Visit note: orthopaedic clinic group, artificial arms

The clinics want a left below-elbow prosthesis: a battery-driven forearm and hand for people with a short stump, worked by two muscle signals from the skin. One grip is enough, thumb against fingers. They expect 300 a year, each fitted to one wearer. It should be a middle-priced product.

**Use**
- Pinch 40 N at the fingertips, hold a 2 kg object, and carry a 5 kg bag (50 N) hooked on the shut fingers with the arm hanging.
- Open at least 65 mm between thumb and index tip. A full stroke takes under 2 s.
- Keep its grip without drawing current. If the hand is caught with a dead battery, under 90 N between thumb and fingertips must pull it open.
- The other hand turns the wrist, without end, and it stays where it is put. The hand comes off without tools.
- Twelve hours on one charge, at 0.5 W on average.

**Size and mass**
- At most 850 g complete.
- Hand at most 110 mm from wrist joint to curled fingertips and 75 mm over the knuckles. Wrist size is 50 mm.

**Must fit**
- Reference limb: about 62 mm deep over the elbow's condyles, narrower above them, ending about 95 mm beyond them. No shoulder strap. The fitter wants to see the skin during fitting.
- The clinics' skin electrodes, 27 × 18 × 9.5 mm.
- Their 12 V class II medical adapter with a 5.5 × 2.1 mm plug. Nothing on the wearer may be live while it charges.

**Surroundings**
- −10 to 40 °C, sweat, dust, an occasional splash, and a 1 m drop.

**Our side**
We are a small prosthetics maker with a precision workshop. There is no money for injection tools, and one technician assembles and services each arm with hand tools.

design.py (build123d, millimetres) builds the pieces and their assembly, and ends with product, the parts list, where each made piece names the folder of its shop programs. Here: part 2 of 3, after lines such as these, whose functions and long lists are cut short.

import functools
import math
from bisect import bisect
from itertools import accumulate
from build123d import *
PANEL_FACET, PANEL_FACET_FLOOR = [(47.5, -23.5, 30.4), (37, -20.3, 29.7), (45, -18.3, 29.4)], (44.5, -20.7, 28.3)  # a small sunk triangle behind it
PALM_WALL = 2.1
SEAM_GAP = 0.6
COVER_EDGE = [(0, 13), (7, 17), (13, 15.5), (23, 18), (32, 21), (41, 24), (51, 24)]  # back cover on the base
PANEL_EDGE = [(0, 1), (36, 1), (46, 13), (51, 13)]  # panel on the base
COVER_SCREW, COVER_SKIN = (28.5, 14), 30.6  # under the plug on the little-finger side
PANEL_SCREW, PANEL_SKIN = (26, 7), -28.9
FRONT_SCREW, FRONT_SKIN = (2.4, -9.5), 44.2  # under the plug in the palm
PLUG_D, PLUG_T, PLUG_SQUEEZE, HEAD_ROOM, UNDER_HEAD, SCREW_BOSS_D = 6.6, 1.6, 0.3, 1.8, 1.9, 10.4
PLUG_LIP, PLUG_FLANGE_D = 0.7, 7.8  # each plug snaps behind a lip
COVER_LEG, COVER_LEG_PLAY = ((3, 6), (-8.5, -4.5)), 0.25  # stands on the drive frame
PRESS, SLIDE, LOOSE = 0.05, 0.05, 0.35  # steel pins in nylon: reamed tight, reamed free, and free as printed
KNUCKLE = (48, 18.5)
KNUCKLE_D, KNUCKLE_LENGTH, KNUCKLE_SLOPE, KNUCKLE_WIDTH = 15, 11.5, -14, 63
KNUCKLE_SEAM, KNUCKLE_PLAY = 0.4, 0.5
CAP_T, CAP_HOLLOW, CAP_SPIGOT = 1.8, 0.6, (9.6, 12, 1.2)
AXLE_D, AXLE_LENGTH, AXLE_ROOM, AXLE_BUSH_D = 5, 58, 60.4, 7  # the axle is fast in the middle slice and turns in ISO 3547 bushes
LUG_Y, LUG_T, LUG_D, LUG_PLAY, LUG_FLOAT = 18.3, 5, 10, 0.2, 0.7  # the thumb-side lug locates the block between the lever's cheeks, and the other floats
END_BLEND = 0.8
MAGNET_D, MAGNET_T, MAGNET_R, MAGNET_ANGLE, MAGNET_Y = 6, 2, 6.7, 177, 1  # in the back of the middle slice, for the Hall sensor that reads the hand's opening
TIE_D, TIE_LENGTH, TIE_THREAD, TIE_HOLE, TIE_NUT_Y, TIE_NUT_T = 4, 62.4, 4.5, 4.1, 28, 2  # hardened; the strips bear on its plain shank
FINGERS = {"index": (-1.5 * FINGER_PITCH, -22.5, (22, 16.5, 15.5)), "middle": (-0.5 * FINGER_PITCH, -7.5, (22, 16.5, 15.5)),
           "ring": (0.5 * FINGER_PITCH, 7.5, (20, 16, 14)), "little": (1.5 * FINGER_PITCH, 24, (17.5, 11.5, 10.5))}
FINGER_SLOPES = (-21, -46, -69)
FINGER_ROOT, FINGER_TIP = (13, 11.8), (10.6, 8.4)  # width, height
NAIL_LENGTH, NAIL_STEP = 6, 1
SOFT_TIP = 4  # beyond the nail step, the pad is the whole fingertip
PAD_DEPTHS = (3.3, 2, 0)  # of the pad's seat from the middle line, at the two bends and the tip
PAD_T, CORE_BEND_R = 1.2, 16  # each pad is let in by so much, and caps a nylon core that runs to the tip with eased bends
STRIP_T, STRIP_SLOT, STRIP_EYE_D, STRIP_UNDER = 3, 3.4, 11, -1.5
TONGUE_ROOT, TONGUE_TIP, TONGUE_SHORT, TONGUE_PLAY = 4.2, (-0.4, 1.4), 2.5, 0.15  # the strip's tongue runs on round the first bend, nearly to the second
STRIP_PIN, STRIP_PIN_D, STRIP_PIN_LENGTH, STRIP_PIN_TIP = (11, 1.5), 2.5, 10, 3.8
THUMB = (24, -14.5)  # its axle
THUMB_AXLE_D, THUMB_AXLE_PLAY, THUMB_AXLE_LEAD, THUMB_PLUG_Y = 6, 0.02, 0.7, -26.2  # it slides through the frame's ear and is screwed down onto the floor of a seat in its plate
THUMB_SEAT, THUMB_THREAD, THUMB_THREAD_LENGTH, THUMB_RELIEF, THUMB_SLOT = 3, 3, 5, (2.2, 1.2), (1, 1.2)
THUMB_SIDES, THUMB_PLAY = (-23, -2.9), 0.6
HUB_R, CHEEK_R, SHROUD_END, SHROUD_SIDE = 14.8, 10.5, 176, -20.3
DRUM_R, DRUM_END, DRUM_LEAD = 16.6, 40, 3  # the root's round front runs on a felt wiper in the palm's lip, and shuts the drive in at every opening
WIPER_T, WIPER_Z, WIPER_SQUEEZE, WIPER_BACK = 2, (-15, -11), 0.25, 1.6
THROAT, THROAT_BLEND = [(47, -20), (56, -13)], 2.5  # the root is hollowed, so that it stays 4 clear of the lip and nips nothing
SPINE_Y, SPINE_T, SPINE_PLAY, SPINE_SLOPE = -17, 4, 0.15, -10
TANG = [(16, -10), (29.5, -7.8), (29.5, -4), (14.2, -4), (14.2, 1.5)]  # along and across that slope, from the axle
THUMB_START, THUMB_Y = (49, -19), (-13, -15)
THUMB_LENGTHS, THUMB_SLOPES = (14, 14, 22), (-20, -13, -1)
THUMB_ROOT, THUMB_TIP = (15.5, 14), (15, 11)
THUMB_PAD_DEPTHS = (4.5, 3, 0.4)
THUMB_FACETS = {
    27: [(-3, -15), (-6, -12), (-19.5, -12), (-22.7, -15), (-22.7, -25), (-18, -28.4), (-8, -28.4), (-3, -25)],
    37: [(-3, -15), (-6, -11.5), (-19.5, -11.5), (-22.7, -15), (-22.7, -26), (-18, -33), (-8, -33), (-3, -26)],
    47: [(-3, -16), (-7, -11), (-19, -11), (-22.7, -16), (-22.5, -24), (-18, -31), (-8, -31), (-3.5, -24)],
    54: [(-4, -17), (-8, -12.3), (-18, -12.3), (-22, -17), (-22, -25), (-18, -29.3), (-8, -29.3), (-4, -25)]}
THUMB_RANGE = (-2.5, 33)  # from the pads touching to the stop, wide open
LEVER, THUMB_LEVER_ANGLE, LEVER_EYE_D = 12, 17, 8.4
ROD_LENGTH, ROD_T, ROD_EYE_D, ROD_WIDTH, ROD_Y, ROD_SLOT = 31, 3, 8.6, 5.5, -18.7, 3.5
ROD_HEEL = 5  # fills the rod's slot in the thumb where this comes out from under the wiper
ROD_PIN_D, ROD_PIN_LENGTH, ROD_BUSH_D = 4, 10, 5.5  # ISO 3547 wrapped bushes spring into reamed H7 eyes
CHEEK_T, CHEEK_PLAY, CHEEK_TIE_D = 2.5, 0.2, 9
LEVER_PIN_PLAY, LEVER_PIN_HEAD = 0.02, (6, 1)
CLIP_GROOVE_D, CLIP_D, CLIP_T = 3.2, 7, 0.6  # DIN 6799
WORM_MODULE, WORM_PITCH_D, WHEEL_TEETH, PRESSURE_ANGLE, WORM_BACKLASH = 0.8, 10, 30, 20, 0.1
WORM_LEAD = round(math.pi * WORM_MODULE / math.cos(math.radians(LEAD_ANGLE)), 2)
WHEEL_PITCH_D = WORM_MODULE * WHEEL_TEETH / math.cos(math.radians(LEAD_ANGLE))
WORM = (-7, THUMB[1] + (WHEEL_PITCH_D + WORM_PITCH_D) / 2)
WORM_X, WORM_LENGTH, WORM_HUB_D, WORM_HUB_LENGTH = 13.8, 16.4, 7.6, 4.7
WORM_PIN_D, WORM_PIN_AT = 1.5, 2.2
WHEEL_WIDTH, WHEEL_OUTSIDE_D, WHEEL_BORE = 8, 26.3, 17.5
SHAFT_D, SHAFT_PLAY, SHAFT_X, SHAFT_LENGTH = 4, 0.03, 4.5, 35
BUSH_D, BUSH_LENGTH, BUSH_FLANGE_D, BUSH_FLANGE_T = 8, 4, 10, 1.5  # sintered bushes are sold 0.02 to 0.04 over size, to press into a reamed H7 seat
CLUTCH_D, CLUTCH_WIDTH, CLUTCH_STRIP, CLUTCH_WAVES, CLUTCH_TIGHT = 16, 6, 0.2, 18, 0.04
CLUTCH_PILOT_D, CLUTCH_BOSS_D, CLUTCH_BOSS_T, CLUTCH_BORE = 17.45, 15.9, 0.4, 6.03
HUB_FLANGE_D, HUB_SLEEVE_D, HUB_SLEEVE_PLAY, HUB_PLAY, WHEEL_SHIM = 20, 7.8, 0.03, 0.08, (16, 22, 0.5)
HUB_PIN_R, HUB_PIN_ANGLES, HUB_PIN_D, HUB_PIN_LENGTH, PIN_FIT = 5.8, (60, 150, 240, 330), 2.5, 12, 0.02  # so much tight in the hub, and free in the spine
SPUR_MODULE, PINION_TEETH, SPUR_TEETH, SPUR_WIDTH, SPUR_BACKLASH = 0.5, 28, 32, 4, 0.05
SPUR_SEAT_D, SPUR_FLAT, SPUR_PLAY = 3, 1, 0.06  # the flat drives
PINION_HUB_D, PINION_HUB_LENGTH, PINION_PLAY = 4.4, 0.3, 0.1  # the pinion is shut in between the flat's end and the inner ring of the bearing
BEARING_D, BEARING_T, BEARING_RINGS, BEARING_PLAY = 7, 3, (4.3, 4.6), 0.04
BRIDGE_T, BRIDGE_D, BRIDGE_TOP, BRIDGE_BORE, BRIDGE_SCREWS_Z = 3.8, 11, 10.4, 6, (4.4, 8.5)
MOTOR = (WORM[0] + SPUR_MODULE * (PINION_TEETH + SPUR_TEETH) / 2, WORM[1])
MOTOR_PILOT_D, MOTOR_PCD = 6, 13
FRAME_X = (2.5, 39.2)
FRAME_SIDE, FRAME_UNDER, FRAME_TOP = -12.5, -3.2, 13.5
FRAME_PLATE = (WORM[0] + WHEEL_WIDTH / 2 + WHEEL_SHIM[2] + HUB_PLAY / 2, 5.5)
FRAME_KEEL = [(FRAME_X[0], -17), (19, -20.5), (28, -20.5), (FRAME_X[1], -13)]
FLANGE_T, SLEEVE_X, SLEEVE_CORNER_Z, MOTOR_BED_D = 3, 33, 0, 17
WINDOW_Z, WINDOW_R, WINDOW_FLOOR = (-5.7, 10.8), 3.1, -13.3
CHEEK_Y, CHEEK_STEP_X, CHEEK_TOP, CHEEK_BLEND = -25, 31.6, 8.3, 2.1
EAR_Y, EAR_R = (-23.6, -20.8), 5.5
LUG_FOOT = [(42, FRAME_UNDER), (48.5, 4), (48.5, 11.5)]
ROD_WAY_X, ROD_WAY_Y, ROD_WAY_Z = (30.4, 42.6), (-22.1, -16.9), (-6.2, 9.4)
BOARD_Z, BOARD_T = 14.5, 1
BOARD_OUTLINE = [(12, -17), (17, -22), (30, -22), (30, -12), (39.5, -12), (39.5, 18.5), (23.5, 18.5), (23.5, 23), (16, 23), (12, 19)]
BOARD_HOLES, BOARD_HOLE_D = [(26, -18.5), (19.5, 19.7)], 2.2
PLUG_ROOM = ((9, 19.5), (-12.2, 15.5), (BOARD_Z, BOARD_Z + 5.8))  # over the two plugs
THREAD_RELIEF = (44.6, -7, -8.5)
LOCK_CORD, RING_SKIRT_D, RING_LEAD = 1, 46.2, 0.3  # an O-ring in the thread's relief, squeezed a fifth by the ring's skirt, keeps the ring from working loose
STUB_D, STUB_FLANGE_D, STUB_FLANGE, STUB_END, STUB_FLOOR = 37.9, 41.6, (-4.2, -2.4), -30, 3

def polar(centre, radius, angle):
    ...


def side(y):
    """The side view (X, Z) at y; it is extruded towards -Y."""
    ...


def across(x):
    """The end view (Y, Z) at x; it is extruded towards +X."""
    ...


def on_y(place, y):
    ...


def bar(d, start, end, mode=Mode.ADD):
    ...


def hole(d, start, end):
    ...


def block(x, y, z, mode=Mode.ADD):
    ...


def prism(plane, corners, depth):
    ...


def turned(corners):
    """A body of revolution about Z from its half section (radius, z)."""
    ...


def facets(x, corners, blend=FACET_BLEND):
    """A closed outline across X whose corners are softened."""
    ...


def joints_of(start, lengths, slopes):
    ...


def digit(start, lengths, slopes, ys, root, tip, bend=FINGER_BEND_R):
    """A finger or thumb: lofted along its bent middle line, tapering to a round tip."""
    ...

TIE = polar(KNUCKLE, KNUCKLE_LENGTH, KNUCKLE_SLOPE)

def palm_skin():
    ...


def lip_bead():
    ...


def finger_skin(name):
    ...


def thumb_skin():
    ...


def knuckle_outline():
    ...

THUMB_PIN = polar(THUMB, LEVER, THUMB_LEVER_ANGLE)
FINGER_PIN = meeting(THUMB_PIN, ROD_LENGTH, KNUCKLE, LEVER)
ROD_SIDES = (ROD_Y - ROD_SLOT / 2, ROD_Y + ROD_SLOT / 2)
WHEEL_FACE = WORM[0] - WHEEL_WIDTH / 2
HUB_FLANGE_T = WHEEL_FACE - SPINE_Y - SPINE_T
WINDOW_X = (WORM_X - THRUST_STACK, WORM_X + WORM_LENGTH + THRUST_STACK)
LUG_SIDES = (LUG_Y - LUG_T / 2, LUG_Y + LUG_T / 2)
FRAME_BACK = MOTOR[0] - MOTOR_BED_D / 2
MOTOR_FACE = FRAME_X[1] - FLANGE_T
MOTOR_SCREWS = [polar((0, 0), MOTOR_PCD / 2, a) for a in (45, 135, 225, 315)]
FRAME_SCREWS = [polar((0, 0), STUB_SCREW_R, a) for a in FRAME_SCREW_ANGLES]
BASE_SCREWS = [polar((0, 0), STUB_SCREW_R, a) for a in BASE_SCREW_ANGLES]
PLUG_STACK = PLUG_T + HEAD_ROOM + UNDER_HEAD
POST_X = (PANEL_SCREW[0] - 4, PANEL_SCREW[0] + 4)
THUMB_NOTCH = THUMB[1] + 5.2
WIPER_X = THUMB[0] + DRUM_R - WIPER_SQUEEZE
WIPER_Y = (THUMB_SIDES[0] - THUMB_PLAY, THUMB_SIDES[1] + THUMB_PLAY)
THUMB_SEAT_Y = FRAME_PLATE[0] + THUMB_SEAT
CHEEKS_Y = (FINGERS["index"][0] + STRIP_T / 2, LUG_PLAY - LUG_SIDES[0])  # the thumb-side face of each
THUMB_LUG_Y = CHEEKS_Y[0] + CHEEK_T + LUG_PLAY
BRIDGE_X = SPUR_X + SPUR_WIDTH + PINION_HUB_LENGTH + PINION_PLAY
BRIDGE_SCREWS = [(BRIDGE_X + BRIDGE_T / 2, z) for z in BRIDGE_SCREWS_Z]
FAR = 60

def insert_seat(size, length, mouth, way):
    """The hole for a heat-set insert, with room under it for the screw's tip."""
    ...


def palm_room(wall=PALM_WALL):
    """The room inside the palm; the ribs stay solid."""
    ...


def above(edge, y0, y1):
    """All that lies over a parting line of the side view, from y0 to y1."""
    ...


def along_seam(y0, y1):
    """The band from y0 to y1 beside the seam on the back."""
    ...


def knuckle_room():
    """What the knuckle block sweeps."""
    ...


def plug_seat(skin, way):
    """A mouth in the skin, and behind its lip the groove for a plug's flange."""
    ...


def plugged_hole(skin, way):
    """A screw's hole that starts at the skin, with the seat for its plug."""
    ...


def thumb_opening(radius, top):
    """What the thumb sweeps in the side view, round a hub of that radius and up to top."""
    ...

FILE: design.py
def make_palm_base():
    rear, (thumb_out, thumb_in) = FRAME_X[0], THUMB_SIDES
    step, over_cheek = SHROUD_SIDE - THUMB_PLAY, THUMB[1] + CHEEK_R + THUMB_PLAY
    with BuildPart() as room:
        add(palm_room())
        block((0, rear + 2.5), (-FAR, FAR), (-FAR, FRAME_UNDER - 1), Mode.SUBTRACT)  # rear wall
        for at in BASE_SCREWS:
            hole(8, (rear, *at), (rear + 6.4, *at))
        block((0, THUMB[0] - HUB_R + 1), (-FAR, thumb_in - 1), (-FAR, THUMB[1] - 1), Mode.SUBTRACT)  # wall behind the thumb
        block((0, THUMB[0] + 7), (-FAR, step), (-FAR, PANEL_EDGE[0][1]), Mode.SUBTRACT)  # solid side beside the thumb
        hole(SCREW_BOSS_D, (FRAME_X[1], *FRONT_SCREW), (FAR, *FRONT_SCREW))
        block((FRAME_X[1] + 1.5, FAR), (-FAR, thumb_in + 2), (-FAR, THUMB_NOTCH + 2), Mode.SUBTRACT)  # floor under the spur gears
        hole(SCREW_BOSS_D, on_y(COVER_SCREW, COVER_SKIN - PLUG_STACK), on_y(COVER_SCREW, FAR))
        x, y = BOARD_HOLES[1]
        hole(6, (x, y, 4), (x, y, BOARD_Z))
        block((x - 1.2, x + 1.2), (y, FAR), (0, BOARD_Z - 1), Mode.SUBTRACT)
    with BuildPart() as base:
        add(palm_skin())
        back = WIPER_X + WIPER_T + WIPER_BACK
        add(prism(side(WIPER_Y[1]), [(WIPER_X, WIPER_Z[0]), (back, WIPER_Z[0]), (back + 3, FRAME_UNDER - 2), (WIPER_X, FRAME_UNDER - 2)], WIPER_Y[1] - WIPER_Y[0]))  # lip for the wiper
        bar(2 * HUB_R, on_y(THUMB, WIPER_Y[1]), on_y(THUMB, WIPER_Y[1] + PALM_WALL))  # shuts the open side of the wheel's shroud
        add(room.part, mode=Mode.SUBTRACT)
        add(above(COVER_EDGE, -FAR, FAR), mode=Mode.SUBTRACT)
        add(above(PANEL_EDGE, -FAR, -10), mode=Mode.SUBTRACT)
        add(knuckle_room(), mode=Mode.SUBTRACT)
        block((COVER_SCREW[0] - 4, KNUCKLE[0]), (0, COVER_SKIN - 2), (COVER_SCREW[1] + 5, FAR), Mode.SUBTRACT)  # square edge under the cover
        insert_seat(2, 3, (*BOARD_HOLES[1], BOARD_Z), (0, 0, -1))
        # opening for the thumb and its rod
        for radius, y0, y1 in ((HUB_R, step, thumb_in + THUMB_PLAY), (CHEEK_R, thumb_out - THUMB_PLAY, step)):
            extrude(side(y1) * thumb_opening(radius + THUMB_PLAY, over_cheek), amount=y1 - y0, dir=(0, -1, 0), mode=Mode.SUBTRACT)
        hole(PLUG_D, on_y(THUMB, -FAR), on_y(THUMB, thumb_out))  # way in for the thumb's axle
        plug_seat(on_y(THUMB, THUMB_PLUG_Y), (0, 1, 0))
        # room for the drive and the stub
        add(prism(side(FRAME_PLATE[1] + 0.3), [(0, -17.3), *((x, z - 0.4) for x, z in FRAME_KEEL[1:]), (FRAME_X[1], 0), (0, 0)], FRAME_PLATE[1] - FRAME_PLATE[0] + 0.6)
            & Solid.make_box(FAR, FAR, FAR, Plane((rear - 0.1, -FAR / 2, -FAR / 2))), mode=Mode.SUBTRACT)
        foot = [(x + LOOSE, z - LOOSE) for x, z in LUG_FOOT[:2]]
        for y0, y1 in ((CHEEK_Y, -LUG_SIDES[0]), LUG_SIDES):
            add(prism(side(y1 + LOOSE), [(FRAME_X[1], foot[0][1]), *foot, (foot[1][0], FAR), (FRAME_X[1], FAR)] if y0 < 0 else
                      [(foot[0][0], SLEEVE_CORNER_Z - 1), (foot[0][0] + 2, SLEEVE_CORNER_Z - 1), foot[1], (foot[1][0], FAR), (foot[0][0], FAR)], y1 - y0 + 2 * LOOSE), mode=Mode.SUBTRACT)
        block((THUMB[0] - EAR_R - LOOSE, CHEEK_STEP_X), (EAR_Y[0] - LOOSE, step), (THUMB[1] - EAR_R - LOOSE, FAR), Mode.SUBTRACT)
        hole(MOTOR_BED_D, (0, *MOTOR), (rear + 3, *MOTOR))
        hole(WHEEL_SHIM[1] + 1, on_y(THUMB, thumb_in), on_y(THUMB, WIPER_Y[1] + 0.3))
        bridge = (BRIDGE_X - LOOSE, BRIDGE_X + BRIDGE_T + LOOSE)
        with BuildSketch(across(bridge[0]).shift_origin((bridge[0], *MOTOR))):
            add(bridge_outline())
            offset(amount=LOOSE)
        extrude(amount=bridge[1] - bridge[0], dir=(1, 0, 0), mode=Mode.SUBTRACT)
        block(bridge, (MOTOR[0] - BRIDGE_D / 2 - LOOSE, LUG_SIDES[1] + 2 + LOOSE), (BRIDGE_SCREWS_Z[0] - 2.2, FAR), Mode.SUBTRACT)
        hole(STUB_D + 0.5, (0, 0, 0), (rear, 0, 0))
        for at in BASE_SCREWS:
            insert_seat(3, 4, (rear, *at), (1, 0, 0))
        plugged_hole(on_y(COVER_SCREW, COVER_SKIN), (0, -1, 0))
        plugged_hole((FRONT_SKIN, *FRONT_SCREW), (-1, 0, 0))
    return base.part


def make_back_cover():
    (x, z), inner = COVER_SCREW, COVER_SKIN - PLUG_STACK
    with BuildPart() as room:
        add(palm_room())
        block(*COVER_LEG, (FRAME_TOP + COVER_LEG_PLAY, FAR), Mode.SUBTRACT)
        block((x - 3.8, x + 3.8), (inner - 6, inner - 0.3), (z + 6, FAR), Mode.SUBTRACT)
    with BuildPart() as lap:  # lies under the thumb-side panel
        add(palm_room(PALM_WALL + 0.25) & along_seam(-2.2, 1.2))
        add(palm_room(PALM_WALL - 0.6) & along_seam(0.6, 2.5))
        add(palm_room(PALM_WALL + 1.5), mode=Mode.SUBTRACT)
        block((8, 29), (-FAR, FAR), (BOARD_Z + 2, FAR), Mode.INTERSECT)
    with BuildPart() as cover:
        add([palm_skin() - room.part, lip_bead()])
        add(above(COVER_EDGE, -FAR, FAR), mode=Mode.INTERSECT)
        add(along_seam(SEAM_GAP / 2, FAR), mode=Mode.INTERSECT)
        add(knuckle_room(), mode=Mode.SUBTRACT)
        add(lap.part)
        block(*PLUG_ROOM, Mode.SUBTRACT)
        block(*COVER_LEG, (FRAME_TOP + COVER_LEG_PLAY, COVER_EDGE[1][1]))  # the leg's foot, below the cover's edge
        block((x - 4, x + 4), (inner - 6.3, inner), (z - 4, z + 7.5))  # lug for the screw
        insert_seat(3, 4, on_y(COVER_SCREW, inner), (0, -1, 0))
    return cover.part


def make_thumb_side_panel():
    with BuildPart() as room:
        add(palm_room())
        hole(SCREW_BOSS_D, on_y(PANEL_SCREW, -FAR), on_y(PANEL_SCREW, PANEL_SKIN + PLUG_STACK))
    with BuildPart() as panel:
        add([palm_skin() - room.part, lip_bead()])
        add(Solid.make_loft([Wire.make_polygon(PANEL_FACET), Vertex(PANEL_FACET_FLOOR)]), mode=Mode.SUBTRACT)
        add(above(PANEL_EDGE, -FAR, FAR), mode=Mode.INTERSECT)
        add(along_seam(-FAR, -SEAM_GAP / 2), mode=Mode.INTERSECT)
        add(knuckle_room(), mode=Mode.SUBTRACT)
        plugged_hole(on_y(PANEL_SCREW, PANEL_SKIN), (0, 1, 0))
    return panel.part


def make_screw_plug():
    head, flange = (PLUG_D + PLUG_SQUEEZE) / 2, PLUG_FLANGE_D / 2
    with BuildPart() as plug:
        add(turned([(0, 0), (head, 0), (head, -PLUG_LIP), (flange, -PLUG_LIP), (flange, 0.5 - PLUG_T), (flange - 0.5, -PLUG_T), (0, -PLUG_T)]))
    return plug.part


def wiper_outline():
    with BuildSketch() as outline:
        Rectangle(WIPER_Y[1] - WIPER_Y[0], WIPER_Z[1] - WIPER_Z[0])
    return outline.sketch


def make_thumb_wiper():
    with BuildPart() as wiper:
        extrude(wiper_outline(), amount=WIPER_T)
    return wiper.part


def board_outline():
    with BuildSketch() as outline:
        Polygon(*BOARD_OUTLINE, align=None)
        fillet(outline.vertices(), 1)
    return outline.sketch


def make_control_board():
    with BuildPart() as board:
        extrude(board_outline(), amount=BOARD_T)
        for at in BOARD_HOLES:
            hole(BOARD_HOLE_D, (*at, 0), (*at, BOARD_T))
    return board.part


# ---------------------------------------------------------------- drive

def lug_corners():
    """A lug of the knuckle axle in the side view, from its foot up to the axle."""
    return [*LUG_FOOT, polar(KNUCKLE, LUG_D / 2, -45), polar(KNUCKLE, LUG_D / 2, 180)]


def blended(outline, corners):
    fillet([v for v in outline.vertices() if any(math.dist((v.X, v.Y), c) < 0.01 for c in corners)], CHEEK_BLEND)


def lug_outline():
    """The little-finger side's lug, which grows out of the motor's sleeve."""
    root, toe = (KNUCKLE[0] - LUG_D / 2, FRAME_TOP), Vector(LUG_FOOT[0]) * 1.2 - Vector(LUG_FOOT[1]) * 0.2
    with BuildSketch() as outline:
        Polygon((SLEEVE_X, toe.Y), (toe.X, toe.Y), *lug_corners()[1:], root, (SLEEVE_X, FRAME_TOP), align=None)
        with Locations(KNUCKLE):
            Circle(LUG_D / 2)
        blended(outline, [root, LUG_FOOT[-1]])
    return outline.sketch


def cheek_outline():
    """The thumb side of the frame: post and stop, the ear of the thumb axle and a lug of the knuckle axle."""
    back, front = POST_X
    inside = [(front, FRAME_UNDER), LUG_FOOT[-1], (KNUCKLE[0] - LUG_D / 2, CHEEK_TOP), (front, CHEEK_TOP)]
    with BuildSketch() as outline:
        Polygon((back, FRAME_TOP), (back, FRAME_UNDER), polar(THUMB, EAR_R, 160), polar(THUMB, EAR_R, -2), inside[0], *lug_corners(), *inside[2:], (front, FRAME_TOP), align=None)
        with Locations(KNUCKLE):
            Circle(LUG_D / 2)
        with Locations(THUMB):
            Circle(EAR_R)
        blended(outline, [*inside, (back, FRAME_UNDER)])
    return outline.sketch


SLEEVE_EDGE = [(FRAME_PLATE[1], FRAME_KEEL[-1][1]), (LUG_SIDES[1], SLEEVE_CORNER_Z)]  # its sloping underside in the end view


def make_drive_frame():
    (rear, front), (inner, outer), anywhere = FRAME_X, LUG_SIDES, (-FAR, FAR)
    profile = [*FRAME_KEEL, (front, FRAME_TOP), (rear, FRAME_TOP)]
    low, high = map(Vector, SLEEVE_EDGE)
    with BuildPart() as cheek:
        extrude(side(FRAME_SIDE) * cheek_outline(), amount=FRAME_SIDE - CHEEK_Y, dir=(0, -1, 0))
        block((front, FAR), (-inner, 0), anywhere, Mode.SUBTRACT)  # room for the spur gears
        block((0, CHEEK_STEP_X), (-FAR, EAR_Y[0]), anywhere, Mode.SUBTRACT)
        block((front, FAR), (-FAR, THUMB_LUG_Y), (CHEEK_TOP, FAR), Mode.SUBTRACT)
    with BuildPart() as frame:
        add(prism(side(outer), profile, outer - FRAME_SIDE))
        extrude(side(outer) * lug_outline(), amount=LUG_T, dir=(0, -1, 0))
        add(cheek.part)
        block((0, FAR), (EAR_Y[1], FRAME_PLATE[0]), (-FAR, FRAME_UNDER), Mode.SUBTRACT)  # room for thumb and worm wheel
        block((0, SLEEVE_X), (FRAME_PLATE[1], FAR), anywhere, Mode.SUBTRACT)
        block((0, SLEEVE_X), (FRAME_BACK, FAR), (MOTOR[1], FAR), Mode.SUBTRACT)
        add(prism(across(SLEEVE_X), [low * 2 - high, high * 2 - low, (FAR, -FAR)], FAR), mode=Mode.SUBTRACT)
        hole(MOTOR_BED_D, (rear, *MOTOR), (MOTOR_FACE, *MOTOR))
        with BuildSketch(side(WINDOW_FLOOR)):  # window for the worm
            with Locations((WINDOW_X[0], WINDOW_Z[0])):
                RectangleRounded(WINDOW_X[1] - WINDOW_X[0], WINDOW_Z[1] - WINDOW_Z[0], WINDOW_R, align=Align.MIN)
        extrude(amount=-FAR, mode=Mode.SUBTRACT)
        with BuildSketch(Plane.XY.offset(ROD_WAY_Z[0])):  # way for the rod
            with Locations((sum(ROD_WAY_X) / 2, sum(ROD_WAY_Y) / 2)):
                SlotOverall(ROD_WAY_X[1] - ROD_WAY_X[0], ROD_WAY_Y[1] - ROD_WAY_Y[0])
        extrude(amount=ROD_WAY_Z[1] - ROD_WAY_Z[0], mode=Mode.SUBTRACT)
        hole(BUSH_D, (rear, *WORM), (front, *WORM))
        hole(MOTOR_PILOT_D, (MOTOR_FACE, *MOTOR), (front, *MOTOR))
        for d, end in ((THUMB_AXLE_D, THUMB_SEAT_Y - 0.5), (THUMB_AXLE_D - 0.2, THUMB_SEAT_Y), (THUMB_THREAD, FRAME_PLATE[1])):
            hole(d, on_y(THUMB, EAR_Y[0]), on_y(THUMB, end))
        hole(AXLE_BUSH_D, on_y(KNUCKLE, THUMB_LUG_Y), on_y(KNUCKLE, outer))
        for at in BRIDGE_SCREWS:
            hole(2.2, on_y(at, inner), on_y(at, outer))
        with Locations(across(front).shift_origin((front, *MOTOR))):
            with Locations(*MOTOR_SCREWS):
                CounterSinkHole(1.1, 2.25, FLANGE_T, 90)
        for mouth, way in (*(((rear, *at), (1, 0, 0)) for at in FRAME_SCREWS), ((front, *FRONT_SCREW), (-1, 0, 0)), (on_y(PANEL_SCREW, EAR_Y[0]), (0, 1, 0))):
            hole(3, mouth, Vector(mouth) + Vector(way) * 6.5)
            hole(2.5, mouth, Vector(mouth) + Vector(way) * 8.2)
        hole(2, (*BOARD_HOLES[0], FRAME_TOP), (*BOARD_HOLES[0], FRAME_TOP - 3.6))
        hole(1.6, (*BOARD_HOLES[0], FRAME_TOP), (*BOARD_HOLES[0], FRAME_TOP - 4.2))
    return frame.part


def gear_outline(module, teeth, backlash):
    """Involute teeth; the first points along X."""
    pitch, pressure = module * teeth / 2, math.radians(PRESSURE_ANGLE)
    base, root, tip = pitch * math.cos(pressure), pitch - 1.25 * module, pitch + module
    involute = lambda a: math.tan(a) - a
    half = lambda r: math.degrees(math.pi / 2 / teeth - backlash / 2 / pitch + involute(pressure) - involute(math.acos(min(base / r, 1))))
    edges = []
    for k in range(teeth):
        at = lambda r, way, n=k: polar((0, 0), r, 360 * n / teeth + way * half(r))
        edges += [Edge.make_line(at(root, -1), at(base, -1)), Edge.make_three_point_arc(at(base, -1), at(pitch, -1), at(tip, -1)),
                  Edge.make_three_point_arc(at(tip, -1), at(tip, 0), at(tip, 1)), Edge.make_three_point_arc(at(tip, 1), at(pitch, 1), at(base, 1)),
                  Edge.make_line(at(base, 1), at(root, 1)), Edge.make_three_point_arc(at(root, 1), at(root, 0, k + 0.5), at(root, -1, k + 1))]
    return Face(Wire(edges))


def flatted(d, flat):
    with BuildSketch() as outline:
        Circle(d / 2)
        with Locations((flat, 0)):
            Rectangle(d, d, align=(Align.MIN, Align.CENTER), mode=Mode.SUBTRACT)
    return outline.sketch


def spur(teeth):
    with BuildPart() as gear:
        extrude(gear_outline(SPUR_MODULE, teeth, SPUR_BACKLASH), amount=SPUR_WIDTH)
        extrude(flatted(SPUR_SEAT_D + SPUR_PLAY, SPUR_FLAT + SPUR_PLAY / 2), amount=SPUR_WIDTH, mode=Mode.SUBTRACT)
    return gear.part


def make_motor_pinion():
    top = SPUR_WIDTH + PINION_HUB_LENGTH
    with BuildPart() as pinion:
        add(spur(PINION_TEETH))
        bar(PINION_HUB_D, (0, 0, SPUR_WIDTH), (0, 0, top))
        extrude(flatted(SPUR_SEAT_D + SPUR_PLAY, SPUR_FLAT + SPUR_PLAY / 2), amount=top, mode=Mode.SUBTRACT)
    return pinion.part


def make_spur_gear():
    return spur(SPUR_TEETH)


def bridge_outline():
    """In the end view, round the motor's axis; its straight side stands on the frame's lug."""
    r, foot, top = BRIDGE_D / 2, LUG_SIDES[0] - MOTOR[0], BRIDGE_TOP - MOTOR[1]
    with BuildSketch() as outline:
        with BuildLine():
            Polyline(polar((0, 0), r, -45), (foot, -1), (foot, top), (top - r * math.sqrt(2), top), polar((0, 0), r, 135))
            CenterArc((0, 0), r, 135, 180)
        make_face()
    return outline.sketch


def make_pinion_bridge():
    """z is the hand's X; the bearing goes in from the pinion's side."""
    foot = LUG_SIDES[0] - MOTOR[0]
    with BuildPart() as bridge:
        extrude(bridge_outline(), amount=BRIDGE_T, dir=(0, 0, 1))
        hole(BEARING_D + BEARING_PLAY, (0, 0, 0), (0, 0, BEARING_T))
        hole(BRIDGE_BORE, (0, 0, 0), (0, 0, BRIDGE_T))
        for z in BRIDGE_SCREWS_Z:
            for d, depth in ((2, 3.8), (1.6, 5)):
                hole(d, (foot, z - MOTOR[1], BRIDGE_T / 2), (foot - depth, z - MOTOR[1], BRIDGE_T / 2))
    return bridge.part


HUB_PINS = [polar((0, 0), HUB_PIN_R, -a) for a in HUB_PIN_ANGLES]
HUB_END = EAR_Y[1] + HUB_PLAY / 2 - WHEEL_FACE
CLUTCH_GROOVE = ((WHEEL_WIDTH - CLUTCH_WIDTH) / 2 - 0.1, (WHEEL_WIDTH + CLUTCH_WIDTH) / 2 + 0.1)


def make_clutch_hub():
    """Pinned to the thumb's spine; its two shoulders centre the wheel, and the tolerance ring lies between them. z is the hand's Y."""
    bore, seat, pilot, boss, top = CLUTCH_BORE / 2, CLUTCH_D / 2, CLUTCH_PILOT_D / 2, CLUTCH_BOSS_D / 2, WHEEL_WIDTH + CLUTCH_BOSS_T
    sleeve, flange = (HUB_SLEEVE_D - HUB_SLEEVE_PLAY) / 2, HUB_FLANGE_D / 2
    with BuildPart() as hub:
        add(turned([(bore, HUB_END), (sleeve - 0.2, HUB_END), (sleeve, HUB_END + 0.2), (sleeve, -HUB_FLANGE_T), (flange, -HUB_FLANGE_T), (flange, 0), (pilot, 0),
                    (pilot, CLUTCH_GROOVE[0]), (seat, CLUTCH_GROOVE[0]), (seat, CLUTCH_GROOVE[1]), (pilot, CLUTCH_GROOVE[1]),
                    (pilot, WHEEL_WIDTH - 0.3), (pilot - 0.3, WHEEL_WIDTH), (boss, WHEEL_WIDTH), (boss, top), (bore, top)]))
        for at in HUB_PINS:
            hole(HUB_PIN_D - PIN_FIT, (*at, -HUB_FLANGE_T), (*at, top))
    return hub.part


def make_thumb_axle():
    """z runs from its shoulder towards the thread."""
    r, thread, (relief, width), end = (THUMB_AXLE_D - THUMB_AXLE_PLAY) / 2, THUMB_THREAD / 2, THUMB_RELIEF, EAR_Y[0] - THUMB_SEAT_Y
    with BuildPart() as axle:
        add(turned([(0, end), (r - 0.2, end), (r, end + 0.2), (r, -THUMB_AXLE_LEAD), (r - THUMB_AXLE_LEAD, 0), (relief / 2, 0), (relief / 2, width), (thread, width),
                    (thread, THUMB_THREAD_LENGTH - 0.4), (thread - 0.4, THUMB_THREAD_LENGTH), (0, THUMB_THREAD_LENGTH)]))
        block((-r, r), (-THUMB_SLOT[0] / 2, THUMB_SLOT[0] / 2), (end, end + THUMB_SLOT[1]), Mode.SUBTRACT)
    return axle.part


WORM_TIP_R, WORM_ROOT_R = WORM_PITCH_D / 2 + WORM_MODULE, WORM_PITCH_D / 2 - 1.25 * WORM_MODULE

WORM_GROOVE_Z = THUMB[0] - WORM_X + 0.75 * WORM_LEAD  # where a groove crosses the worm's X side


def groove_width(r):
    return WORM_LEAD / 2 + WORM_BACKLASH + 2 * (r - WORM_PITCH_D / 2) * math.tan(math.radians(PRESSURE_ANGLE))


def make_worm():
    """Single start, right-handed, cross-pinned to its shaft."""
    out, hub = WORM_TIP_R + 0.2, WORM_HUB_D / 2
    section = Face(Wire.make_polygon([(r, 0, way * groove_width(r) / 2) for r, way in ((WORM_ROOT_R, -1), (out, -1), (out, 1), (WORM_ROOT_R, 1))]))
    turn = Solid.sweep(section, Wire([Edge.make_helix(WORM_LEAD, WORM_LEAD, WORM_PITCH_D / 2)]), is_frenet=True)
    with BuildPart() as worm:
        add(turned([(SHAFT_D / 2, 0), (hub, 0), (hub, WORM_HUB_LENGTH), (WORM_TIP_R - 1, WORM_HUB_LENGTH), (WORM_TIP_R, WORM_HUB_LENGTH + 1),
                    (WORM_TIP_R, WORM_LENGTH - 1.3), (WORM_ROOT_R - 0.1, WORM_LENGTH), (SHAFT_D / 2, WORM_LENGTH)]))
        for k in range(-4, 3):
            add(Pos(0, 0, WORM_GROOVE_Z + k * WORM_LEAD) * turn, mode=Mode.SUBTRACT)
        hole(WORM_PIN_D, (-hub - 1, 0, WORM_PIN_AT), (hub + 1, 0, WORM_PIN_AT))
    return worm.part


SHAFT_PIN_AT = WORM_X + WORM_PIN_AT - SHAFT_X


def make_worm_shaft():
    r, seat, end = (SHAFT_D - SHAFT_PLAY) / 2, SPUR_SEAT_D / 2, SHAFT_LENGTH + SPUR_WIDTH
    with BuildPart() as shaft:
        add(turned([(0, 0), (r - 0.3, 0), (r, 0.3), (r, SHAFT_LENGTH), (seat, SHAFT_LENGTH), (seat, end - 0.3), (seat - 0.3, end), (0, end)]))
        block((SPUR_FLAT, r), (-r, r), (SHAFT_LENGTH, end), Mode.SUBTRACT)
        hole(WORM_PIN_D, (-r - 1, 0, SHAFT_PIN_AT), (r + 1, 0, SHAFT_PIN_AT))
    return shaft.part


def rod_outline():
    with BuildSketch() as outline:
        with Locations((0, 0), (ROD_LENGTH, 0)):
            Circle(ROD_EYE_D / 2)
        Rectangle(ROD_LENGTH, ROD_WIDTH, align=(Align.MIN, Align.CENTER))
        Polygon((0, 0), (0, -ROD_EYE_D / 2), (ROD_HEEL, -ROD_EYE_D / 2), (ROD_HEEL + ROD_EYE_D / 2, 0), align=None)
        fillet([v for v in outline.vertices() if abs(abs(v.Y) - ROD_WIDTH / 2) < 0.01], 3)
    return outline.sketch


def make_coupling_rod():
    with BuildPart() as rod:
        extrude(rod_outline(), amount=ROD_T)
        for x in (0, ROD_LENGTH):
            hole(ROD_BUSH_D, (x, 0, 0), (x, 0, ROD_T))
    return rod.part


def lever_outline():
    """A cheek of the knuckle's lever in the side view, round rod pin, axle and tie rod."""
    eyes = [(FINGER_PIN, LEVER_EYE_D / 2), (KNUCKLE, STRIP_EYE_D / 2), (TIE, CHEEK_TIE_D / 2)]
    with BuildSketch() as outline:
        for at, r in eyes:
            with Locations(at):
                Circle(r)
        for (a, ra), (b, rb) in zip(eyes, eyes[1:]):
            slope, spread = math.degrees(math.atan2(b[1] - a[1], b[0] - a[0])), math.degrees(math.acos((ra - rb) / math.dist(a, b)))
            Polygon(*(polar(at, r, slope + way * spread) for at, r, way in ((a, ra, -1), (b, rb, -1), (b, rb, 1), (a, ra, 1))), align=None)
    return outline.sketch


LEVER_HOLES = [(FINGER_PIN, ROD_PIN_D), (KNUCKLE, AXLE_D + 0.03), (TIE, TIE_HOLE)]


def make_lever_cheek():
    with BuildPart() as cheek:
        extrude(lever_outline(), amount=CHEEK_T, dir=(0, 0, 1))
        for at, d in LEVER_HOLES:
            hole(d, (*at, 0), (*at, CHEEK_T))
    return cheek.part


LEVER_PIN_LENGTH = CHEEKS_Y[1] + CHEEK_T - CHEEKS_Y[0]
CLIP_GROOVE = (CHEEK_T + 0.1, CHEEK_T + 0.15 + CLIP_T)


def make_lever_pin():
    """Its head lies outside the outer cheek and its clip inside."""
    r, groove, (head, high), (start, end) = (ROD_PIN_D - LEVER_PIN_PLAY) / 2, CLIP_GROOVE_D / 2, LEVER_PIN_HEAD, CLIP_GROOVE
    with BuildPart() as pin:
        add(turned([(0, -high), (head / 2, -high), (head / 2, 0), (r, 0), (r, start), (groove, start), (groove, end), (r, end),
                    (r, LEVER_PIN_LENGTH - 0.4), (r - 0.4, LEVER_PIN_LENGTH), (0, LEVER_PIN_LENGTH)]))
    return pin.part


# ---------------------------------------------------------------- thumb and fingers

def beside(point, slope, run, rise):
    """The point that lies run along a line of that slope and rise to its left."""
    return polar(polar(point, run, slope), rise, slope + 90)


def pad_room(start, lengths, slopes, depths, height, way, soft=SOFT_TIP):
    """All that lies beyond the edge of a grip pad, on the left (way 1) or right (way -1) of the middle line, and the last soft of the tip."""
    _, first, second, tip = joints_of(start, lengths, slopes)
    end = [(-soft, depths[2]), (-2 * NAIL_LENGTH + soft, -height), (3, -height)] if soft else [(3, depths[2])]
    seat = [beside(first, slopes[0], -3, way * 12), beside(first, slopes[0], -3, way * depths[0]), beside(first, (slopes[0] + slopes[1]) / 2, 0, way * depths[0]),
            beside(second, (slopes[1] + slopes[2]) / 2, 0, way * depths[1]), *(beside(tip, slopes[2], run, way * rise) for run, rise in (*end, (3, 14)))]
    return prism(side(FAR), seat, 2 * FAR)


def pad_pull(slopes, way):
    """The direction in which a pad's mould opens."""
    return Vector(on_y(polar((0, 0), 1, (slopes[1] + slopes[2]) / 2 + 90 * way), 0))


def nail_room(start, lengths, slopes, height, way):
    tip, level = joints_of(start, lengths, slopes)[-1], height / 2 + 0.3 - NAIL_STEP
    corners = [(-NAIL_LENGTH - 0.5, level + 3), (-NAIL_LENGTH, level), (2, level - 0.8), (2, level + 3)]
    return prism(side(FAR), [beside(tip, slopes[2], run, way * rise) for run, rise in corners], 2 * FAR)


def finger_pad_room(name, soft=SOFT_TIP):
    return pad_room(TIE, FINGERS[name][2], FINGER_SLOPES, PAD_DEPTHS, FINGER_TIP[1], -1, soft)


def finger_nail_room(name):
    return nail_room(TIE, FINGERS[name][2], FINGER_SLOPES, FINGER_TIP[1], 1)


def thumb_pad_room(soft=SOFT_TIP):
    return pad_room(THUMB_START, THUMB_LENGTHS, THUMB_SLOPES, THUMB_PAD_DEPTHS, THUMB_TIP[1], 1, soft)


def thumb_nail_room():
    return nail_room(THUMB_START, THUMB_LENGTHS, THUMB_SLOPES, THUMB_TIP[1], -1)


def pad_core(start, lengths, slopes, ys, root, tip, way):
    """The nylon that lies under a pad: the digit, less the pad's thickness all round."""
    core = digit(start, (*lengths[:2], lengths[2] - PAD_T), slopes, ys, *([size - 2 * PAD_T for size in end] for end in (root, tip)), CORE_BEND_R)
    return core - nail_room(start, lengths, slopes, tip[1] - 2 * PAD_T, way)


@functools.cache
def finger_core(name):
    root_y, tip_y, lengths = FINGERS[name]
    return pad_core(TIE, lengths, FINGER_SLOPES, (root_y, tip_y), FINGER_ROOT, FINGER_TIP, 1)


@functools.cache
def thumb_core():
    return pad_core(THUMB_START, THUMB_LENGTHS, THUMB_SLOPES, THUMB_Y, THUMB_ROOT, THUMB_TIP, -1)


def on_finger(run, rise):
    return beside(TIE, FINGER_SLOPES[0], run, rise)


def tongue_corners(name, play=0):
    """From under the first bend, round the tongue's tip and back to the crest's end."""
    first, second, _ = FINGERS[name][2]
    bend, reach, (under, over) = on_finger(first, 0), second - TONGUE_SHORT + 2 * play, TONGUE_TIP
    return [on_finger(first - 0.5, STRIP_UNDER - play), beside(bend, FINGER_SLOPES[1], reach, under - play), beside(bend, FINGER_SLOPES[1], reach, over + play),
            on_finger(first - 1.5 + 2.5 * play, TONGUE_ROOT + play)]


def strip_outline(name):
    """The steel strip of a finger in the side view: an eye on axle and tie rod, the crest that shows, and a tongue."""
    crest, tongue = on_finger(FINGERS[name][2][0] - 1.5, 5.6), tongue_corners(name)
    with BuildSketch() as outline:
        with BuildLine():
            Polyline(on_finger(-5.5, 6.8), on_finger(-5.5, 0), on_finger(0, STRIP_UNDER), *tongue, crest)
            ThreePointArc(crest, on_finger(10, 8.2), on_finger(0, 8.8))
            ThreePointArc(on_finger(0, 8.8), on_finger(-3, 8.3), on_finger(-5.5, 6.8))
        make_face()
        fillet(outline.vertices().sort_by_distance((*tongue[0], 0))[0], 5)
        with Locations(Location(polar(KNUCKLE, KNUCKLE_LENGTH / 2, KNUCKLE_SLOPE), KNUCKLE_SLOPE)):
            SlotCenterToCenter(KNUCKLE_LENGTH, STRIP_EYE_D)
    return outline.sketch


def strip_holes():
    return [(KNUCKLE, AXLE_D), (TIE, TIE_HOLE), (on_finger(*STRIP_PIN), STRIP_PIN_D)]


def make_finger_strip(name):
    with BuildPart() as strip:
        extrude(strip_outline(name), amount=STRIP_T, dir=(0, 0, 1))
        for at, d in strip_holes():
            hole(d + 0.03, (*at, 0), (*at, STRIP_T))
    return strip.part


def inwards(name):
    return -math.copysign(1, FINGERS[name][0])


def make_finger(name):
    y, _, lengths = FINGERS[name]
    length, pin, tongue = lengths[0], on_finger(*STRIP_PIN), tongue_corners(name, TONGUE_PLAY)
    with BuildSketch() as slot:
        Polygon(on_finger(0, STRIP_UNDER - TONGUE_PLAY), *tongue, polar(tongue[-1], 9, FINGER_SLOPES[0] + 90), on_finger(0, 12), align=None)
        fillet(slot.vertices().sort_by_distance((*tongue[0], 0))[0], 5)
    with BuildPart() as finger:
        add(finger_skin(name))
        add(finger_pad_room(name) - finger_core(name), mode=Mode.SUBTRACT)
        add(finger_nail_room(name), mode=Mode.SUBTRACT)
        hole(KNUCKLE_D + 0.6, on_y(TIE, -FAR), on_y(TIE, FAR))
        extrude(side(y) * slot.sketch, amount=STRIP_SLOT / 2, both=True, mode=Mode.SUBTRACT)
        hole(STRIP_SLOT - 0.2, on_y(on_finger(length - 1.4, TONGUE_ROOT - 2), y), on_y(on_finger(length - 1.4, 12), y))  # the slot's round end
        hole(STRIP_PIN_D - PRESS, on_y(pin, y - inwards(name) * (STRIP_PIN_TIP + 0.6)), on_y(pin, y + inwards(name) * 10))
    return finger.part


def make_finger_pad(name):
    with BuildPart() as pad:
        add(finger_skin(name))
        add(finger_pad_room(name), mode=Mode.INTERSECT)
        add(finger_nail_room(name), mode=Mode.SUBTRACT)
        add(finger_core(name), mode=Mode.SUBTRACT)
    return pad.part


def knuckle_slice(inner, outer):
    """The part of the knuckle block between two strips; it closes over the strips of index and middle finger."""
    gap = lambda name: KNUCKLE_SEAM / 2 if name in ("index", "middle") else STRIP_T / 2
    y0 = FINGERS[inner][0] + gap(inner) if inner else -KNUCKLE_WIDTH / 2
    y1 = FINGERS[outer][0] - gap(outer) if outer else KNUCKLE_WIDTH / 2
    with BuildPart() as part:
        extrude(side(y1) * knuckle_outline(), amount=y1 - y0, dir=(0, -1, 0))
        for name in {inner, outer} & {"index", "middle"}:
            extrude(side(FINGERS[name][0]) * offset(strip_outline(name), 0.3, mode=Mode.PRIVATE), amount=STRIP_T / 2, both=True, mode=Mode.SUBTRACT)
        hole(TIE_HOLE if inner and outer else TIE_D + LOOSE, on_y(TIE, -FAR), on_y(TIE, FAR))
        fit = {"middle": -PRESS, "ring": SLIDE}.get(inner, LOOSE)
        hole(AXLE_D + fit, on_y(KNUCKLE, -AXLE_ROOM / 2), on_y(KNUCKLE, AXLE_ROOM / 2))
    return part.part


def lug_pocket(y0, y1, back):
    """Open downwards, and behind as far as the angle back, so that the block swings clear of its lug."""
    r = LUG_D / 2 + KNUCKLE_PLAY
    with BuildPart() as pocket:
        with BuildSketch(side(y1)):
            with Locations(KNUCKLE):
                Circle(r)
            Polygon(beside(KNUCKLE, back, r, 0), beside(KNUCKLE, back, r, 10), *[beside(KNUCKLE, 0, *c) for c in ((-9, -12), (r + 0.6, -12), (r + 0.6, -4), (r, 0))], align=None)
        extrude(amount=y1 - y0)
    return pocket.part


def make_knuckle_lever():
    """The slice between index and middle finger; the lever's two cheeks slide into it from behind."""
    with BuildSketch() as slot:
        add(lever_outline())
        offset(amount=0.3)
        with Locations(Location(KNUCKLE, KNUCKLE_SLOPE + 180)):
            Rectangle(LEVER, STRIP_EYE_D + 0.6, align=(Align.MIN, Align.CENTER))
            with Locations((2.5, 0)):
                Rectangle(LEVER, KNUCKLE_D, align=(Align.MIN, Align.CENTER))
    with BuildPart() as lever:
        add(knuckle_slice("index", "middle"))
        for y0, y1 in ((CHEEKS_Y[0] - STRIP_T / 2, CHEEKS_Y[0] + CHEEK_T), (CHEEKS_Y[1], CHEEKS_Y[1] + CHEEK_T + CHEEK_PLAY)):
            extrude(side(y1) * slot.sketch, amount=y1 - y0, dir=(0, -1, 0), mode=Mode.SUBTRACT)
        add(lug_pocket(CHEEKS_Y[0] + CHEEK_T, CHEEKS_Y[1], 145), mode=Mode.SUBTRACT)
    return lever.part


def make_knuckle_middle():
    with BuildPart() as part:
        add(knuckle_slice("middle", "ring"))
        hole(MAGNET_D + 0.3, *(on_y(polar(KNUCKLE, r, MAGNET_ANGLE), MAGNET_Y) for r in (MAGNET_R - MAGNET_T, KNUCKLE_D)))
    return part.part


def make_knuckle_bearing():
    with BuildPart() as part:
        add(knuckle_slice("ring", "little"))
        add(lug_pocket(LUG_SIDES[0] - LUG_FLOAT, LUG_SIDES[1] + LUG_FLOAT, 130), mode=Mode.SUBTRACT)
    return part.part


def make_knuckle_outer_end():
    with BuildPart() as end:
        add(knuckle_slice("little", None))
        fillet(end.faces().sort_by(Axis.Y)[-1].outer_wire().edges(), END_BLEND)
        hole(CAP_SPIGOT[1] + LOOSE, on_y(TIE, TIE_NUT_Y), on_y(TIE, FAR))
    return end.part


def make_knuckle_inner_end():
    with BuildPart() as end:
        add(knuckle_slice(None, "index"))
        fillet(end.faces().sort_by(Axis.Y)[0].outer_wire().edges(), END_BLEND)
        with BuildSketch(side(-TIE_NUT_Y)):
            with Locations(TIE):
                RegularPolygon((7 + LOOSE) / 2, 6, major_radius=False)
        extrude(amount=10, mode=Mode.SUBTRACT)
        hole(CAP_SPIGOT[1] + LOOSE, on_y(TIE, CAP_SPIGOT[2] + 0.2 - KNUCKLE_WIDTH / 2), on_y(TIE, -FAR))
    return end.part


def make_tie_rod():
    with BuildPart() as rod:
        Cylinder(TIE_D / 2, TIE_LENGTH)
        chamfer(rod.edges().filter_by(GeomType.CIRCLE), 0.4)
    return rod.part


def make_knuckle_cap():
    r, (inner, outer, depth) = KNUCKLE_D / 2 - 0.2, CAP_SPIGOT
    with BuildPart() as cap:
        add(turned([(0, CAP_HOLLOW), (inner / 2, CAP_HOLLOW), (inner / 2, -depth), (outer / 2 - 0.3, -depth), (outer / 2, 0.3 - depth), (outer / 2, 0), (r, 0), (r, CAP_T), (0, CAP_T)]))
        fillet(cap.edges().filter_by(GeomType.CIRCLE).sort_by(Axis.Z)[-1], 1.2)
    return cap.part


def throat_outline():
    """The hollow ahead of the drum, in the side view."""
    (_, floor), (end, _) = THROAT
    with BuildSketch() as outline:
        Polygon((THUMB[0], floor), *THROAT, (end, FRAME_UNDER), (THUMB[0], FRAME_UNDER), align=None)
        with Locations(THUMB):
            Circle(DRUM_R, mode=Mode.SUBTRACT)
        fillet(outline.vertices().group_by(Axis.Y)[0], THROAT_BLEND)
    return outline.sketch


def on_spine(run, rise):
    return beside(THUMB, SPINE_SLOPE, run, rise)


def spine_outline():
    """In the side view: the tang, the arm that is part of the drum, the face that meets the frame's post, and the back that is part of the shroud."""
    front, stop_slope, stop_face = DRUM_R - 0.1, 90 + THUMB_RANGE[1], THUMB[0] - POST_X[0]
    on_arc = lambda r, rise, way=1: on_spine(way * math.sqrt(r * r - rise * rise), rise)
    on_stop = lambda r: beside(THUMB, stop_slope, math.sqrt(r * r - stop_face ** 2), stop_face)
    back, arm, horn, neck = on_arc(HUB_R, TANG[0][1], -1), on_arc(front, TANG[-1][1]), polar(THUMB, front, DRUM_END - DRUM_LEAD), polar(THUMB, CHEEK_R, 70)
    tang = [on_spine(*corner) for corner in TANG]
    with BuildSketch() as outline:
        with BuildLine():
            Polyline(back, *tang, arm)
            RadiusArc(arm, horn, -front)
            Line(horn, neck)
            RadiusArc(neck, on_stop(CHEEK_R), -CHEEK_R)
            Line(on_stop(CHEEK_R), on_stop(HUB_R))
            RadiusArc(on_stop(HUB_R), back, -HUB_R)
        make_face()
        fillet([outline.vertices().sort_by_distance((*corner, 0))[0] for corner in tang[1:]], 1.2)
    return outline.sketch


SPINE_HOLES = [(THUMB, HUB_SLEEVE_D), (THUMB_PIN, ROD_PIN_D - PIN_FIT), *((polar(THUMB, HUB_PIN_R, a), HUB_PIN_D + PIN_FIT) for a in HUB_PIN_ANGLES)]


def make_thumb_spine():
    with BuildPart() as spine:
        extrude(spine_outline(), amount=SPINE_T, dir=(0, 0, 1))
        for at, d in SPINE_HOLES:
            hole(d, (*at, 0), (*at, SPINE_T))
    return spine.part


def spine_slot():
    """What the spine sweeps on its way in."""
    under, over = TANG[0][1] - SPINE_PLAY, TANG[-1][1] - SPINE_PLAY
    with BuildSketch() as slot:
        add(spine_outline())
        offset(amount=SPINE_PLAY)
        Polygon(*(on_spine(*corner) for corner in ((-20, under), (10, under), (10, over), (20, over), (20, 20), (-20, 20))), align=None)
    return slot.sketch


def make_thumb():
    outer, inner = THUMB_SIDES
    with BuildPart() as thumb:
        with BuildSketch(side(inner)):
            with Locations(THUMB):
                Circle(HUB_R)
            Polygon(THUMB, polar(THUMB, 30, DRUM_END), polar(THUMB, 30, 110), polar(THUMB, 30, SHROUD_END), align=None, mode=Mode.SUBTRACT)
            with Locations(THUMB):
                Circle(CHEEK_R)
        extrude(amount=inner - outer)
        block((0, THUMB[0]), (outer, SHROUD_SIDE), (-FAR, FAR), Mode.SUBTRACT)  # the shroud is narrower behind the axle
        bar(2 * CHEEK_R, on_y(THUMB, outer), on_y(THUMB, SHROUD_SIDE))
        add(Solid.make_loft([facets(x, corners) for x, corners in THUMB_FACETS.items()], ruled=True))
        add(thumb_skin())
        extrude(side(0) * throat_outline(), amount=FAR, dir=(0, -1, 0), mode=Mode.SUBTRACT)
        with BuildSketch(side(inner)):  # the drum, with a lead-in for the wiper
            with BuildLine():
                Polyline(polar(THUMB, DRUM_R, DRUM_END - DRUM_LEAD), polar(THUMB, DRUM_R - 0.5, DRUM_END), THUMB, polar(THUMB, DRUM_R, -35))
                CenterArc(THUMB, DRUM_R, -35, 35 + DRUM_END - DRUM_LEAD)
            make_face()
        extrude(amount=inner - outer, dir=(0, -1, 0))
        add(thumb_pad_room() - thumb_core(), mode=Mode.SUBTRACT)
        add(thumb_nail_room(), mode=Mode.SUBTRACT)
        hole(WHEEL_OUTSIDE_D + 0.8, on_y(THUMB, SPINE_Y + SPINE_T), on_y(THUMB, 0))
        extrude(side(SPINE_Y + SPINE_T / 2) * spine_slot(), amount=SPINE_T / 2 + SPINE_PLAY, both=True, mode=Mode.SUBTRACT)
        with BuildSketch(side(ROD_SIDES[1])):  # what the rod sweeps
            with Locations(THUMB_PIN):
                Circle(ROD_EYE_D / 2 + 0.4)
            Polygon(*(beside(THUMB_PIN, 85, run, -ROD_EYE_D / 2 - 0.4) for run in (0, 15)), beside(THUMB_PIN, 128, 15, 3.4), beside(THUMB_PIN, 128, 0, 3.4), align=None)
        extrude(amount=ROD_SLOT, mode=Mode.SUBTRACT)
        with BuildSketch(side(EAR_Y[1] + LOOSE)):  # what the frame's ear sweeps
            with Locations(THUMB):
                Circle(EAR_R + 0.4)
            Polygon(*(beside(THUMB, slope, run, way * (EAR_R + 0.4)) for slope, run, way in ((84, 0, -1), (84, 14, -1), (108, 14, 1), (108, 0, 1))), align=None)
        extrude(amount=5, mode=Mode.SUBTRACT)
        hole(HUB_SLEEVE_D, on_y(THUMB, outer), on_y(THUMB, SPINE_Y))
        hole(ROD_PIN_D - PRESS, on_y(THUMB_PIN, outer), on_y(THUMB_PIN, SPINE_Y))
    return thumb.part


def make_thumb_pad():
    with BuildPart() as pad:
        add(thumb_skin())
        add(thumb_pad_room(), mode=Mode.INTERSECT)
        add(thumb_nail_room(), mode=Mode.SUBTRACT)
        add(thumb_core(), mode=Mode.SUBTRACT)
    return pad.part


def make_long_strip():
    return make_finger_strip("index")


def make_ring_strip():
    return make_finger_strip("ring")


def make_little_strip():
    return make_finger_strip("little")


# ---------------------------------------------------------------- bought parts

def shank(d, length):
    return [(0, -length), (0.38 * d, -length), (d / 2, 0.12 * d - length)]


def socket_head(corners, key, top, depth):
    with BuildPart() as screw:
        add(turned(corners))
        with BuildSketch(Plane.XY.offset(top)):
            RegularPolygon(key / 2, 6, major_radius=False)
        extrude(amount=-depth, mode=Mode.SUBTRACT)
    return screw.part


def make_cap_screw(d, length):  # ISO 4762
    head, key = {2: (3.8, 1.5), 3: (5.5, 2.5)}[d]
    return socket_head([*shank(d, length), (d / 2, 0), (head / 2, 0), (head / 2, 0.9 * d), (head / 2 - 0.1 * d, d), (0, d)], key, d, 0.55 * d)


def make_button_screw(d, length):  # ISO 7380
    head, key = {3: (5.7, 2), 4: (7.6, 2.5)}[d]
    high = 0.55 * d
    with BuildPart() as screw:
        with BuildSketch(Plane.XZ):
            with BuildLine():
                Polyline((0.4 * d, high), (0, high), *shank(d, length), (d / 2, 0), (head / 2, 0), (head / 2, 0.15 * high))
                RadiusArc((head / 2, 0.15 * high), (0.4 * d, high), -1.2 * d)
            make_face()
        revolve(axis=Axis.Z)
        with BuildSketch(Plane.XY.offset(high)):
            RegularPolygon(key / 2, 6, major_radius=False)
        extrude(amount=-0.6 * high, mode=Mode.SUBTRACT)
    return screw.part


def make_countersunk_screw(d, length):  # ISO 10642
    return socket_head([*shank(d, length), (d / 2, -0.62 * d), (1.12 * d, 0), (0, 0)], 0.65 * d, 0, 0.4 * d)


def make_nut(d, flats, height):
    with BuildPart() as nut:
        with BuildSketch():
            RegularPolygon(flats / 2, 6, major_radius=False)
            Circle(d / 2, mode=Mode.SUBTRACT)
        extrude(amount=height)
    return nut.part


def make_sleeve(bore, d, z0, z1):
    return turned([(bore / 2, z0), (d / 2, z0), (d / 2, z1), (bore / 2, z1)])


def make_pin(d, length):
    c = 0.1 * d
    return turned([(0, 0), (d / 2 - c, 0), (d / 2, c), (d / 2, length - c), (d / 2 - c, length), (0, length)])


def make_spring_pin(d, length):  # ISO 8752
    wall, slot = 0.2 * d, 0.12 * d
    with BuildPart() as pin:
        with Locations((0, 0, -length / 2)):
            Cylinder(d / 2, length)
            chamfer(pin.edges().filter_by(GeomType.CIRCLE), 0.35, wall / 2)
            Cylinder(d / 2 - wall, length, mode=Mode.SUBTRACT)
        block((-slot / 2, slot / 2), (-d, 0), (-length, 0), Mode.SUBTRACT)
    return pin.part


def make_bush():
    r, outer, c = SHAFT_D / 2, BUSH_D / 2, 0.2
    return turned([(r, c), (r + c, 0), (outer - c, 0), (outer, c), (outer, BUSH_LENGTH - c), (outer - c, BUSH_LENGTH), (r + c, BUSH_LENGTH), (r, BUSH_LENGTH - c)])


def make_flanged_bush():
    r, outer, flange, end, c = SHAFT_D / 2, BUSH_D / 2, BUSH_FLANGE_D / 2, BUSH_FLANGE_T - BUSH_LENGTH, 0.2
    return turned([(r, end + c), (r + c, end), (outer - c, end), (outer, end + c), (outer, 0), (flange, 0), (flange, BUSH_FLANGE_T), (r + c, BUSH_FLANGE_T), (r, BUSH_FLANGE_T - c)])


def make_wrapped_bush(pin, d, length):  # ISO 3547
    r, outer = (pin + 0.04) / 2, d / 2
    return turned([(r, 0.15), (r + 0.15, 0), (outer - 0.15, 0), (outer, 0.4), (outer, length - 0.4), (outer - 0.15, length), (r + 0.15, length), (r, length - 0.15)])


def make_bearing_outer_ring():
    """With its balls and shields."""
    bore, outer, c = BEARING_RINGS[1] / 2, BEARING_D / 2, 0.3
    return turned([(bore, 0), (outer - c, 0), (outer, c), (outer, BEARING_T - c), (outer - c, BEARING_T), (bore, BEARING_T)])


def make_clip():  # DIN 6799
    with BuildPart() as clip:
        add(make_sleeve(CLIP_GROOVE_D, CLIP_D, 0, CLIP_T))
        add(prism(Plane.XY, [(0, -1.35), (CLIP_D, -2), (CLIP_D, 2), (0, 1.35)], CLIP_T), mode=Mode.SUBTRACT)
    return clip.part


def make_lock_ring():
    """An O-ring, as it is stretched into its groove."""
    with BuildPart() as ring:
        Torus((THREAD_RELIEF[0] + LOCK_CORD) / 2, LOCK_CORD / 2)
    return ring.part


def make_magnet():
    with BuildPart() as magnet:
        Cylinder(MAGNET_D / 2, MAGNET_T, align=(Align.CENTER, Align.CENTER, Align.MIN))
        chamfer(magnet.edges().filter_by(GeomType.CIRCLE), 0.15)
    return magnet.part


def wheel_gap(z):
    """What a hob of the worm's size cuts out of the wheel at z from its middle, as the two roll on each other."""
    centres, rolls = (WHEEL_PITCH_D + WORM_PITCH_D) / 2, WORM_LEAD * WHEEL_TEETH / (2 * math.pi)
    floor, top = centres - math.sqrt((WORM_TIP_R + 0.2) ** 2 - z * z), WHEEL_OUTSIDE_D / 2 + 0.15

    def flank(radius, way):
        reach = []
        for high in (floor + (radius - floor) * k / 30 for k in range(31)):
            depth, across = centres - high, math.sqrt(max(radius ** 2 - high ** 2, 0))
            thread = way * (WORM_LEAD + WORM_BACKLASH - groove_width(math.hypot(depth, z))) / 2 + WORM_LEAD * math.atan2(z, depth) / (2 * math.pi)
            reach += [way * (math.atan2(u, high) - (u - thread) / rolls) for u in (across, -across)]
        return Vector(*polar((0, 0), radius, math.degrees(way * max(reach))), z)

    a, b = ([flank(floor + (top - floor) * t, way) for t in (0, 0.15, 0.4, 0.7, 1)] for way in (-1, 1))
    return Wire([Edge.make_spline(a, parameters=list(range(5))), Edge.make_line(a[-1], b[-1]), Edge.make_spline(b[::-1], parameters=list(range(5))), Edge.make_line(b[0], a[0])])


def make_worm_wheel():
    """Right-handed, with a throat that wraps the worm, so that the teeth bear along lines; z is the hand's Y."""
    half, bore, c = WHEEL_WIDTH / 2, WHEEL_BORE / 2, 0.3
    gap = Pos(0, 0, half) * Solid.make_loft([wheel_gap((half + 0.1) * k / 3) for k in range(-3, 4)])
    with BuildPart() as wheel:
        with BuildSketch(Plane.XZ):
            Polygon((bore, c), (bore + c, 0), (WHEEL_OUTSIDE_D / 2, 0), (WHEEL_OUTSIDE_D / 2, WHEEL_WIDTH), (bore + c, WHEEL_WIDTH), (bore, WHEEL_WIDTH - c), align=None)
            with Locations(((WHEEL_PITCH_D + WORM_PITCH_D) / 2, half)):
                Circle(WORM_PITCH_D / 2 - WORM_MODULE, mode=Mode.SUBTRACT)
        revolve(axis=Axis.Z)
        add([gap.rotate(Axis.Z, 360 * (k + 0.5) / WHEEL_TEETH) for k in range(WHEEL_TEETH)], mode=Mode.SUBTRACT)
    return wheel.part


def make_tolerance_ring():
    band, crest = CLUTCH_D / 2 + CLUTCH_STRIP, (WHEEL_BORE + CLUTCH_TIGHT) / 2
    wave = [(band - 0.15, -1.1), (crest - 0.005, -0.3), (crest - 0.005, 0.3), (band - 0.15, 1.1)]
    with BuildPart() as ring:
        add(make_sleeve(CLUTCH_D - CLUTCH_TIGHT, 2 * band, 0, CLUTCH_WIDTH))
        with BuildSketch(Plane.XY.offset(0.5)):
            with PolarLocations(0, CLUTCH_WAVES, 180 / CLUTCH_WAVES):
                Polygon(*wave, align=None)
        extrude(amount=CLUTCH_WIDTH - 1)
        block((0, crest), (-0.2, 0.2), (0, CLUTCH_WIDTH), Mode.SUBTRACT)
    return ring.part
